**Hand-over after visit: water and salts laboratory group**

The customer buys for 4,000 wet-chemistry laboratories and wants a glass graduated measuring cylinder for 1000 mL. Staff make up salt solutions in it, read the volume by eye and pour into beakers. They break or retire many each year, so the call is for about 20,000 a year.

What they need:

- Class A to ISO 4788: to contain at 20 °C, within ±5 mL. They measure from 100 mL up, in 10 mL steps, and want those steps at least 2.5 mm apart.
- They stir at the full mark, so at least 100 mm of free height above the liquid.
- Right-handed staff pour to the left and want the scale in view as they do it. Nothing may run down the outside.
- It must fit a dryer shelf with 500 mm clear height, and a basket cell 160 mm square.
- Empty mass no more than 1 kg; it is lifted full with one hand all day.
- Empty on the bench, it must stay up when a sleeve brushes the rim: 1 N sideways.
- It gets wedged in baskets at its lower end and levered out. Allow 100 N sideways at the rim.
- Washed with detergent, wiped with ethanol or bleach, autoclaved at 121 °C, dried at 130 °C. Hot ware is sometimes rinsed outside with water 80 K colder.
- They do trace work, so nothing that leaches may touch the sample, and there may be no gaps that hold old liquid.

Price: they will sign at about 35 euros each, so we need a making cost below 20 euros.

# The design

**What the brief fixes**

Three demands pull on the bore. The 10 mL steps must be 2.5 mm apart, so the section may be at most 10,000 / 2.5 = 4000 mm², a bore of 71.4 mm. The shelf gives 500 mm. Less 100 mm of free height and about 30 mm for a foot, that leaves 370 mm for a litre, so the bore must be at least 58.7 mm.

The load cases are 100 N at the rim with the foot held, 1 N at the rim with the cylinder empty and free, and a cold rinse at 80 K.

**Which glass survives the cold rinse**

A surface chilled at once carries EαΔT/(1−ν). For soda-lime glass that is 70,000 × 9×10⁻⁶ × 80 / 0.78 = 65 MPa, and smooth glass breaks at 55 to 70 MPa. Borosilicate glass 3.3 gives 64,000 × 3.3×10⁻⁶ × 80 / 0.8 = 21 MPa. It is borosilicate throughout.

**One body from two blanks**

Pressing the whole cylinder in one piece needs draft. Half a degree a side over the 289 mm liquid column widens the bore by 5 mm, so the steps at the top would be some 14 % closer than at the bottom. Drawn tube has an even bore and equal steps.

A tube closed at its own end could stand in a loose polypropylene foot. That foot softens in the 130 °C dryer and holds liquid in the gap. Glue fails on the trace work.

So an open tube is butted to a pressed foot and fused right through. The crown of the foot is the only floor. The seam lies 33 mm above the bench, 3 mm above the floor, where a flame reaches it from outside and the bore is open to it inside. Tube and neck meet on one equal ring, 66.4 mm inside and 73 mm outside, with no face buried behind it.

**Tube: bore and wall**

The tube is 72 mm outside with a 2.8 mm wall, which leaves a 66.4 mm bore. Its section is 3463 mm², so 10 mL raises the level by 2.89 mm.

The wall is held from both sides. At 100 N the moment at the seam is 100 × 407 = 40,700 N mm. The plain tube has a section modulus of 10,140 mm³, so the stress is 4.0 MPa. I allow 7 MPa for glass scratched in use. A 1.5 mm wall on this bore would reach 7.7 MPa. A 4 mm wall would bring the tube to about 0.80 kg and the cylinder past 1 kg.

The tube's lower end is upset to a round bead, 75 mm across. The fused ring is 3.3 mm wide, against 2.8 mm of wall, which lowers the nominal bending stress there to 3.4 MPa. The bead runs into the tube wall with a 2.8 mm radius.

**Height above the full mark**

The 1000 mL line stands 319 mm above the bench and the rim 440 mm. The lip dips a little, which leaves about 118 mm before liquid runs out. The price is a late pour: a full cylinder must tilt to about 70° before it flows.

**A spout beside the scale**

The spout sits 90° to the left of the scale, so the scale faces the user while pouring left. The spout is pushed out of the hot rim, so no glass is added: a round trough, 10 mm in outside radius, leaning 45° and drawn with the 2.8 mm wall, though the pushing thins it a little. It blends into the tube with a 13 mm outside radius. The lip droops and stands about 10.7 mm clear of the wall, so that the stream can fall free. The rim's edges are rounded to 1.2 mm.

**Getting ±5 mL from ordinary tube**

Half a percent of volume is a quarter percent of bore, or 0.17 mm. Drawn tube scatters more than that. Precision-bore tube would hold it but works against the 20 euro aim. Instead each cylinder is dosed with water after fusing, and the scale is printed between the levels found. With screens in 0.5 mm steps of span, the mismatch is at most 0.25 mm, or 0.9 mL.

There are 91 lines from 100 to 1000 mL: 10 full rings at the hundreds, 9 medium lines at the fifties and 72 short lines. The front and back of a ring cover each other when the eye is level, which removes parallax. Medium lines span 80° of the wall and short ones 50°. All are 0.4 mm wide, the ASTM E694 limit for volumetric glass, and one line covers 1.4 mL.

Ground lines would score the wall and cost a pass for each line. Organic ink would wear sooner under ethanol, bleach and hot drying. Fired enamel, 0.04 mm proud, goes on in one screen pass and stays outside, away from the sample. The drawn shape has lines only; figures and legend belong to the screen's artwork.

**A foot wide enough, but not solid**

The foot is 139 mm across, inside the 160 mm cell. Its flat standing ring reaches a radius of 67.4 mm, so the empty glass tips at 8.1 × 67.4 / 440 = 1.24 N with its guard ring off, and at 8.9 × 67.4 / 440 = 1.36 N with it on. A 110 mm foot, even at the same weight, would go over at 0.97 N with the ring off.

A solid foot would add about 0.28 kg and take the glass alone to 1.1 kg. It is therefore hollow under the cone, which leaves 5.4 to 6 mm of wall on the cone's straight flank and a 4 mm floor. The underside is recessed 2 mm inside the standing ring, so the foot cannot rock on its middle.

**A ring that takes the fall**

A knock well above 1 N still puts the cylinder over, and bare it would land on its lip, which stands 46.7 mm from the axis. So a six-sided ring of silicone rubber, 108 mm across the flats and 12 mm high, sits between the scale and the spout, its top 395 mm above the bench. Lying on ring and foot, the cylinder keeps its lip 5.6 mm off the bench, and the flats stop it from rolling. At the 70° of a full pour the stream falls well clear of the ring.

The ring is moulded with a 70 mm bore and grips the tube by its stretch. It goes on and comes off over the spout, which stretches the bore by some 8 %, and it is taken off for washing.

**How each blank is made**

At 20,000 a year a die and plunger pay for themselves, so the foot is pressed from a hot gob. Pressing asks for near-even walls, radii, 2° of draft on the edge of the disc and a hollow that widens to its mouth. Only the seam's face keeps sharp edges, and they melt in the fusing.

The tube is cut from bought drawn tube and worked on a glass lathe. That asks for one even wall and wide blends. The guard ring is moulded in silicone rubber. There are no other bought parts.

**Order of work**

1. Press the foot and anneal it.
2. Cut the tube, bead its lower end, fire-polish the rim, push out the spout and anneal.
3. Hold both on one axis in the lathe's two chucks, heat the rings, butt them and fuse through, with a little air in the bore.
4. Anneal again; check for strain and rocking.
5. Dose with water, dry, print the scale 90° round from the spout and fire it.
6. Weigh dry and filled to verify, coat the outside, fit the guard ring, then pack.

**Check against the brief**

- Class A to ISO 4788, ±5 mL: to be tested on every cylinder by weighing. The standard's limits on heights and markings are still to be checked. Dosing sets the ends of the scale; the lines between rely on an even bore.
- Range and steps: met, 100 to 1000 mL, 2.89 mm apart.
- Free height 100 mm: met, about 118 mm at the lip.
- Scale in view when pouring left: missed in part. It faces the user, but a hand round the tube at half height covers its middle. Question to the buyer: is it enough to read it standing, before and after the pour? No run-down: to be tested.
- Shelf and cell: met, 440 mm high and 139 mm across.
- Mass 1 kg: to be weighed complete. As modelled the glass is 0.82 kg and the guard ring 0.09 kg, which leaves 0.09 kg for the coat and any tube drawn thicker than 2.8 mm. Full, it comes to 1.9 kg; lifting that all day with one hand round a wet 72 mm tube is to be tried with staff.
- 1 N at the rim: met, 1.24 N with the guard ring off. It is still a tall, light object, and a harder knock puts it over. The guard ring holds the lip 5.6 mm off the bench once the cylinder lies still; whether it also keeps rim and spout off the bench in the fall itself is to be tested before release.
- 100 N at the rim: 4.0 MPa in the plain wall. The change of section at the seam raises the local stress to an estimated 5 MPa. To be tested.
- Cold rinse at 80 K: missed for worn ware, to be tested on new. The seam is the weak spot, estimated at 21 MPa. That is below the strength of smooth glass but above the 7 MPa I allow for scratched glass, so worn ware is at risk. Before release the outside needs a clear coat, ending short of the rim and spout, that keeps scratches off the glass and holds the pieces; one that lasts in bleach and at 130 °C has still to be found, and the rinse tried on worn, coated ware, its bare rim and spout scratched as well. There the stress is likewise above the 7 MPa I allow, and no coat guards them, so this risk stays open. Question to the buyer: can ware scratched at the rim or spout be retired before it is rinsed hot again? The model doesn't have the coat yet.
- Washing, ethanol, bleach, 121 °C and 130 °C: to be tested, above all for wear of the coat and of the enamel under it. The temperatures lie within the intended range of 0 to 150 °C.
- No gaps: met in the glass, the seam is fused through. If it is washed upside down, though, the hollow under the foot fills like a cup, with about 0.15 L; whether staff can tip that out before drying must be settled with the buyer. Whether drips sit behind the guard ring or creep under the coat's edge is to be tested. Trace work: only bare glass touches the sample, but borosilicate can give up traces of boron and sodium; to be tested.
- Making cost: not costed. Ordinary drawn tube, a pressed foot and a single printing pass serve it; the guard ring and coat come on top. The whole must be costed against the 20 euros before release.

design.py (build123d, millimetres) builds the pieces and their assembly, and ends with product, the parts list, where each made piece names the folder of its shop programs. Its other words: bodies: what moves as one, the first standing still; joins: how the copies of a body hold; order: each copy with the way it comes from, and how far; carries: the load of its use; yearly: how many are made in a year; spec: the ratings, loads, sizes and flows of such a product.

FILE: design.py
import math

from build123d import *
from build123d.topology import SkipClean


GLASS = "borosilicate glass 3.3"
HEIGHT = 440

# Tube: open at both ends; z = 0 is the seam
TUBE_D = 72
WALL = 2.8  # heavy wall
RIM_R = 1.2  # fire-polished edges
TUBE_R = TUBE_D / 2
BORE_R = TUBE_R - WALL

# Seam: tube and foot butt on one ring, open to the flame outside and to the bore inside, and are fused right through
SEAM_Z = 33  # above the bench
NECK_D = 73  # the waist between bead and cone
NECK_ABOVE, NECK_BELOW = 1, 2  # from the seam to the flanks of bead and cone
NECK_BLEND = 6  # from the waist into the cone
BEAD_D, BEAD_H, BEAD_R = 76, 6, 2  # ring upset on the tube's end: where its flanks meet, its height, its crown
BLEND_R = WALL  # inside corners at the bead and the floor
NECK_R = NECK_D / 2
LENGTH = HEIGHT - SEAM_Z

# Spout: a round trough pushed out toward -x
SPOUT_TILT = 45  # from the axis
SPOUT_DEPTH = 15  # from the rim down to where the trough leaves the wall
SPOUT_R = 10  # outside of the trough
SPOUT_BLEND = 13
LIP_START = 31  # from the axis to where the rim begins to droop
LIP_RUN, LIP_DROP = 18, 4

# Graduation: class A, to contain at 20 C; it faces -y. Enamel, screen-printed and fired on the unbroken wall.
# Drawn for the nominal bore; on each cylinder it is set to levels found with water, after the foot is fused on.
CAPACITY, FIRST_LINE, DIVISION, TOLERANCE = 1000, 100, 10, 5  # mL
RING_STEP, MEDIUM_STEP = 100, 50  # mL
MEDIUM_ARC, SHORT_ARC = 80, 50  # degrees
LINE_W = 0.4  # the limit for volumetric glass (ASTM E694)
ENAMEL = 0.04  # how far the fired lines stand out
LINE_R = (LINE_W**2 / 4 + ENAMEL**2) / (2 * ENAMEL)  # their round back

# Foot: z = 0 is the bench; its crown is the cylinder's only floor
FOOT_D, DISC_H = 139, 10
EDGE_R = 2
DRAFT = 2  # degrees on the edge of the disc
BAND_W, BAND_H, BAND_RAMP = 6, 1.5, 3  # raised band round the top of the disc
CONE_D, CONE_BLEND = 101, 16  # the cone's flank at the disc
FLOOR_Z, FLOOR_T = 30, 4  # top and thickness of the floor
STAND_W, RECESS, RECESS_RAMP = 8, 2, 3  # standing ring round a recessed underside
HOLLOW_D, HOLLOW_TOP_D, HOLLOW_R = 94, 67, 7  # room under the cone
FOOT_R = FOOT_D / 2

# Guard ring: keeps the lip off the bench when the cylinder lies on its side; taken off for washing
GUARD_W, GUARD_H, GUARD_R = 108, 12, 8  # across the flats, height, corners
GUARD_Z = 383  # its underside above the bench: over the scale, under the spout
GUARD_GRIP = 0.05  # how much tighter than the tube its stretched bore is drawn

# Half sections: (r, z, corner radius)
FOOT_SECTION = [
    (0, FLOOR_Z - FLOOR_T, 0),
    (HOLLOW_TOP_D / 2, FLOOR_Z - FLOOR_T, HOLLOW_R),
    (HOLLOW_D / 2, RECESS, CONE_BLEND),
    (FOOT_R - STAND_W - RECESS_RAMP, RECESS, EDGE_R),
    (FOOT_R - STAND_W, 0, EDGE_R),
    (FOOT_R, 0, EDGE_R),
    (FOOT_R - DISC_H * math.tan(math.radians(DRAFT)), DISC_H, EDGE_R),
    (FOOT_R - BAND_W, DISC_H, EDGE_R),
    (FOOT_R - BAND_W - BAND_RAMP, DISC_H - BAND_H, EDGE_R),
    (CONE_D / 2, DISC_H - BAND_H, CONE_BLEND),
    (NECK_R, SEAM_Z - NECK_BELOW, NECK_BLEND),
    (NECK_R, SEAM_Z, 0),  # the seam's face, drawn as fused: flush with the tube outside and inside
    (BORE_R, SEAM_Z, 0),
    (BORE_R, FLOOR_Z, BLEND_R),
    (0, FLOOR_Z, 0),
]
BEAD_SECTION = [
    (BORE_R, 0, 0),
    (NECK_R, 0, 0),
    (NECK_R, NECK_ABOVE, BLEND_R),
    (BEAD_D / 2, BEAD_H / 2, BEAD_R),
    (TUBE_R, BEAD_H, BLEND_R),
    (TUBE_R, BEAD_H + BLEND_R, 0),
]


def level(ml):
    """Height above the seam at which it holds so many mL, allowing for the floor's round corner."""
    corner = math.pi * BLEND_R**2 * (BORE_R * (2 - math.pi / 2) - BLEND_R * (5 / 3 - math.pi / 2))
    return FLOOR_Z - SEAM_Z + (1000 * ml + corner) / (math.pi * BORE_R**2)


SPAN = level(CAPACITY) - level(FIRST_LINE)
MARKS = range(FIRST_LINE, CAPACITY + 1, DIVISION)
RINGS = [ml for ml in MARKS if ml % RING_STEP == 0]
LINES = [  # (arc, mL)
    (360, RINGS),  # 10 rings
    (MEDIUM_ARC, [ml for ml in MARKS if ml % RING_STEP == MEDIUM_STEP]),  # 9 medium lines
    (SHORT_ARC, [ml for ml in MARKS if ml % MEDIUM_STEP]),  # 72 short lines
]


def half_section(corners):
    with BuildSketch() as section:
        Polygon([(r, z) for r, z, _ in corners], align=None)
        for r, z, radius in corners:
            if radius:
                fillet(section.vertices().sort_by_distance((r, z))[0], radius)
    return section.sketch


def spouted_body(inset):
    """The tube and its spout as a solid: the outside at inset 0, the room at one wall."""
    trough = Plane(origin=(-TUBE_R, 0, LENGTH - SPOUT_DEPTH)).rotated((0, -SPOUT_TILT, 0))
    with BuildPart() as body:
        with BuildSketch():
            Circle(TUBE_R - inset)
        extrude(amount=LENGTH + TUBE_R)
        with BuildSketch(trough):
            with Locations((SPOUT_R, 0)):
                Circle(SPOUT_R - inset)
        extrude(amount=TUBE_R, both=True)
        fillet(body.edges(Select.NEW), SPOUT_BLEND + inset)
    return body.part


def make_tube():
    outside, room, bead = spouted_body(0), spouted_body(WALL), half_section(BEAD_SECTION)
    with BuildPart() as tube:
        add(outside)
        # Seam bead
        revolve(Plane.XZ * bead, Axis.Z)
        add(room, mode=Mode.SUBTRACT)
        # Rim, drooping toward the lip and rounded all the way
        with BuildSketch(Plane.XZ.shift_origin((0, 0, LENGTH))):
            with BuildLine():
                rim = Line((TUBE_D, 0), (-LIP_START, 0))
                lip = TangentArc(rim @ 1, (-LIP_START - LIP_RUN, -LIP_DROP), tangent=rim % 1)
                Polyline(lip @ 1, (-TUBE_D, 0), (-TUBE_D, TUBE_D), (TUBE_D, TUBE_D), rim @ 0)
            make_face()
        extrude(amount=TUBE_D, both=True, mode=Mode.SUBTRACT)
        fillet(tube.edges(Select.NEW), RIM_R)
        # Graduation: even lines with square ends, each kind on its own sector of the wall, centred on the front
        for arc, marks in LINES:
            with BuildSketch(Plane.XZ.rotated((0, 0, -90 - arc / 2))):
                with Locations((TUBE_R, level(FIRST_LINE) - WALL)):
                    Rectangle(WALL / 2, SPAN + 2 * WALL, align=(Align.MAX, Align.MIN))
                with Locations([(TUBE_R + ENAMEL - LINE_R, level(ml)) for ml in marks]):
                    Circle(LINE_R)
            with SkipClean():
                revolve(axis=Axis.Z, revolution_arc=arc, clean=False)
    return tube.part


def make_foot():
    section = half_section(FOOT_SECTION)
    with BuildPart() as foot:
        revolve(Plane.XZ * section, Axis.Z)
    return foot.part


def make_guard():
    """Drawn as stretched on the tube, with a trace of its grip; it is moulded with a bore 2 mm tighter than the tube."""
    with BuildPart() as guard:
        with BuildSketch() as outline:
            RegularPolygon(GUARD_W / math.sqrt(3), 6)
            fillet(outline.vertices(), GUARD_R)
            Circle(TUBE_R - GUARD_GRIP / 2, mode=Mode.SUBTRACT)
        extrude(amount=GUARD_H)
    return guard.part


if __name__ == "__main__":
    assembly = Compound(children=[
        Location((0, 0, 0)) * make_foot(),  # Foot-1
        Location((0, 0, SEAM_Z)) * make_tube(),  # Tube-1
        Location((0, 0, GUARD_Z)) * make_guard(),  # Guard-1
    ])

# Handling: it is gripped round the tube at half height
GRAMS = 910  # empty, with the guard ring
EMPTY_N, FULL_N = (round(grams * 9.81 / 1000, 1) for grams in (GRAMS, GRAMS + CAPACITY))
HELD = {"grip": "Tube-1", "at": [0, -TUBE_R, HEIGHT / 2], "source": "worked"}

product = {
    "name": "Graduated measuring cylinder, 1000 mL",
    "yearly": 20000,
    "pieces": {
        "Foot": {"folder": "foot", "material": GLASS, "finish": "clear"},
        "Tube": {"folder": "tube", "material": GLASS, "finish": "clear"},
        "Guard": {"folder": "guard", "material": "silicone rubber", "finish": "clear"},
    },
    "bodies": {"cylinder": ["Foot-1", "Tube-1", "Guard-1"]},
    "joins": [
        ["Tube-1", "Foot-1", "weld"],  # butt seal on the glass lathe, whose two chucks centre it; then annealed again
        ["Guard-1", "Tube-1", "press"],  # grips by its stretch
    ],
    "order": [
        {"put": ["Foot-1"]},
        {"put": ["Tube-1"], "from": [0, 0, 1], "travel": 20},
        {"put": ["Guard-1"], "from": [0, 0, 1], "travel": 20},  # once stretched over the spout
    ],
    "carries": [{"on": ["Foot-1"], "newtons": round(FULL_N - EMPTY_N, 1)}],
    "spec": {
        "size": [FOOT_D, FOOT_D, HEIGHT],
        "grams": GRAMS,
        "mates": [],  # no joint, thread or stopper seat
        "wetted": ["Tube-1", "Foot-1"],
        "meets": ["water", "ethanol", "bleach", "autoclave"],
        "range_c": [0, 150],
        "acts": [
            {"act": "lift", "mate": "bench", **HELD, "by": ["weight"],
             "curve": [[0, 0], [1, EMPTY_N], [100, EMPTY_N]]},
            {"act": "set down to fill and read", "mate": "bench", **HELD, "by": ["weight"],
             "curve": [[0, EMPTY_N], [99, EMPTY_N], [100, 0]]},
            {"act": "carry full", "mate": "bench", **HELD, "by": ["weight of cylinder and water"],
             "curve": [[0, 0], [1, FULL_N], [100, FULL_N]]},
            # Degrees of tilt against N mm at the wrist; the water runs from 70 degrees.
            {"act": "pour", "mate": "beaker", **HELD, "by": ["weight of cylinder and water"],
             "curve": [[0, 0], [30, 380], [60, 650], [75, 730], [80, 750], [90, 320], [110, 300]]},
        ],
    },
}
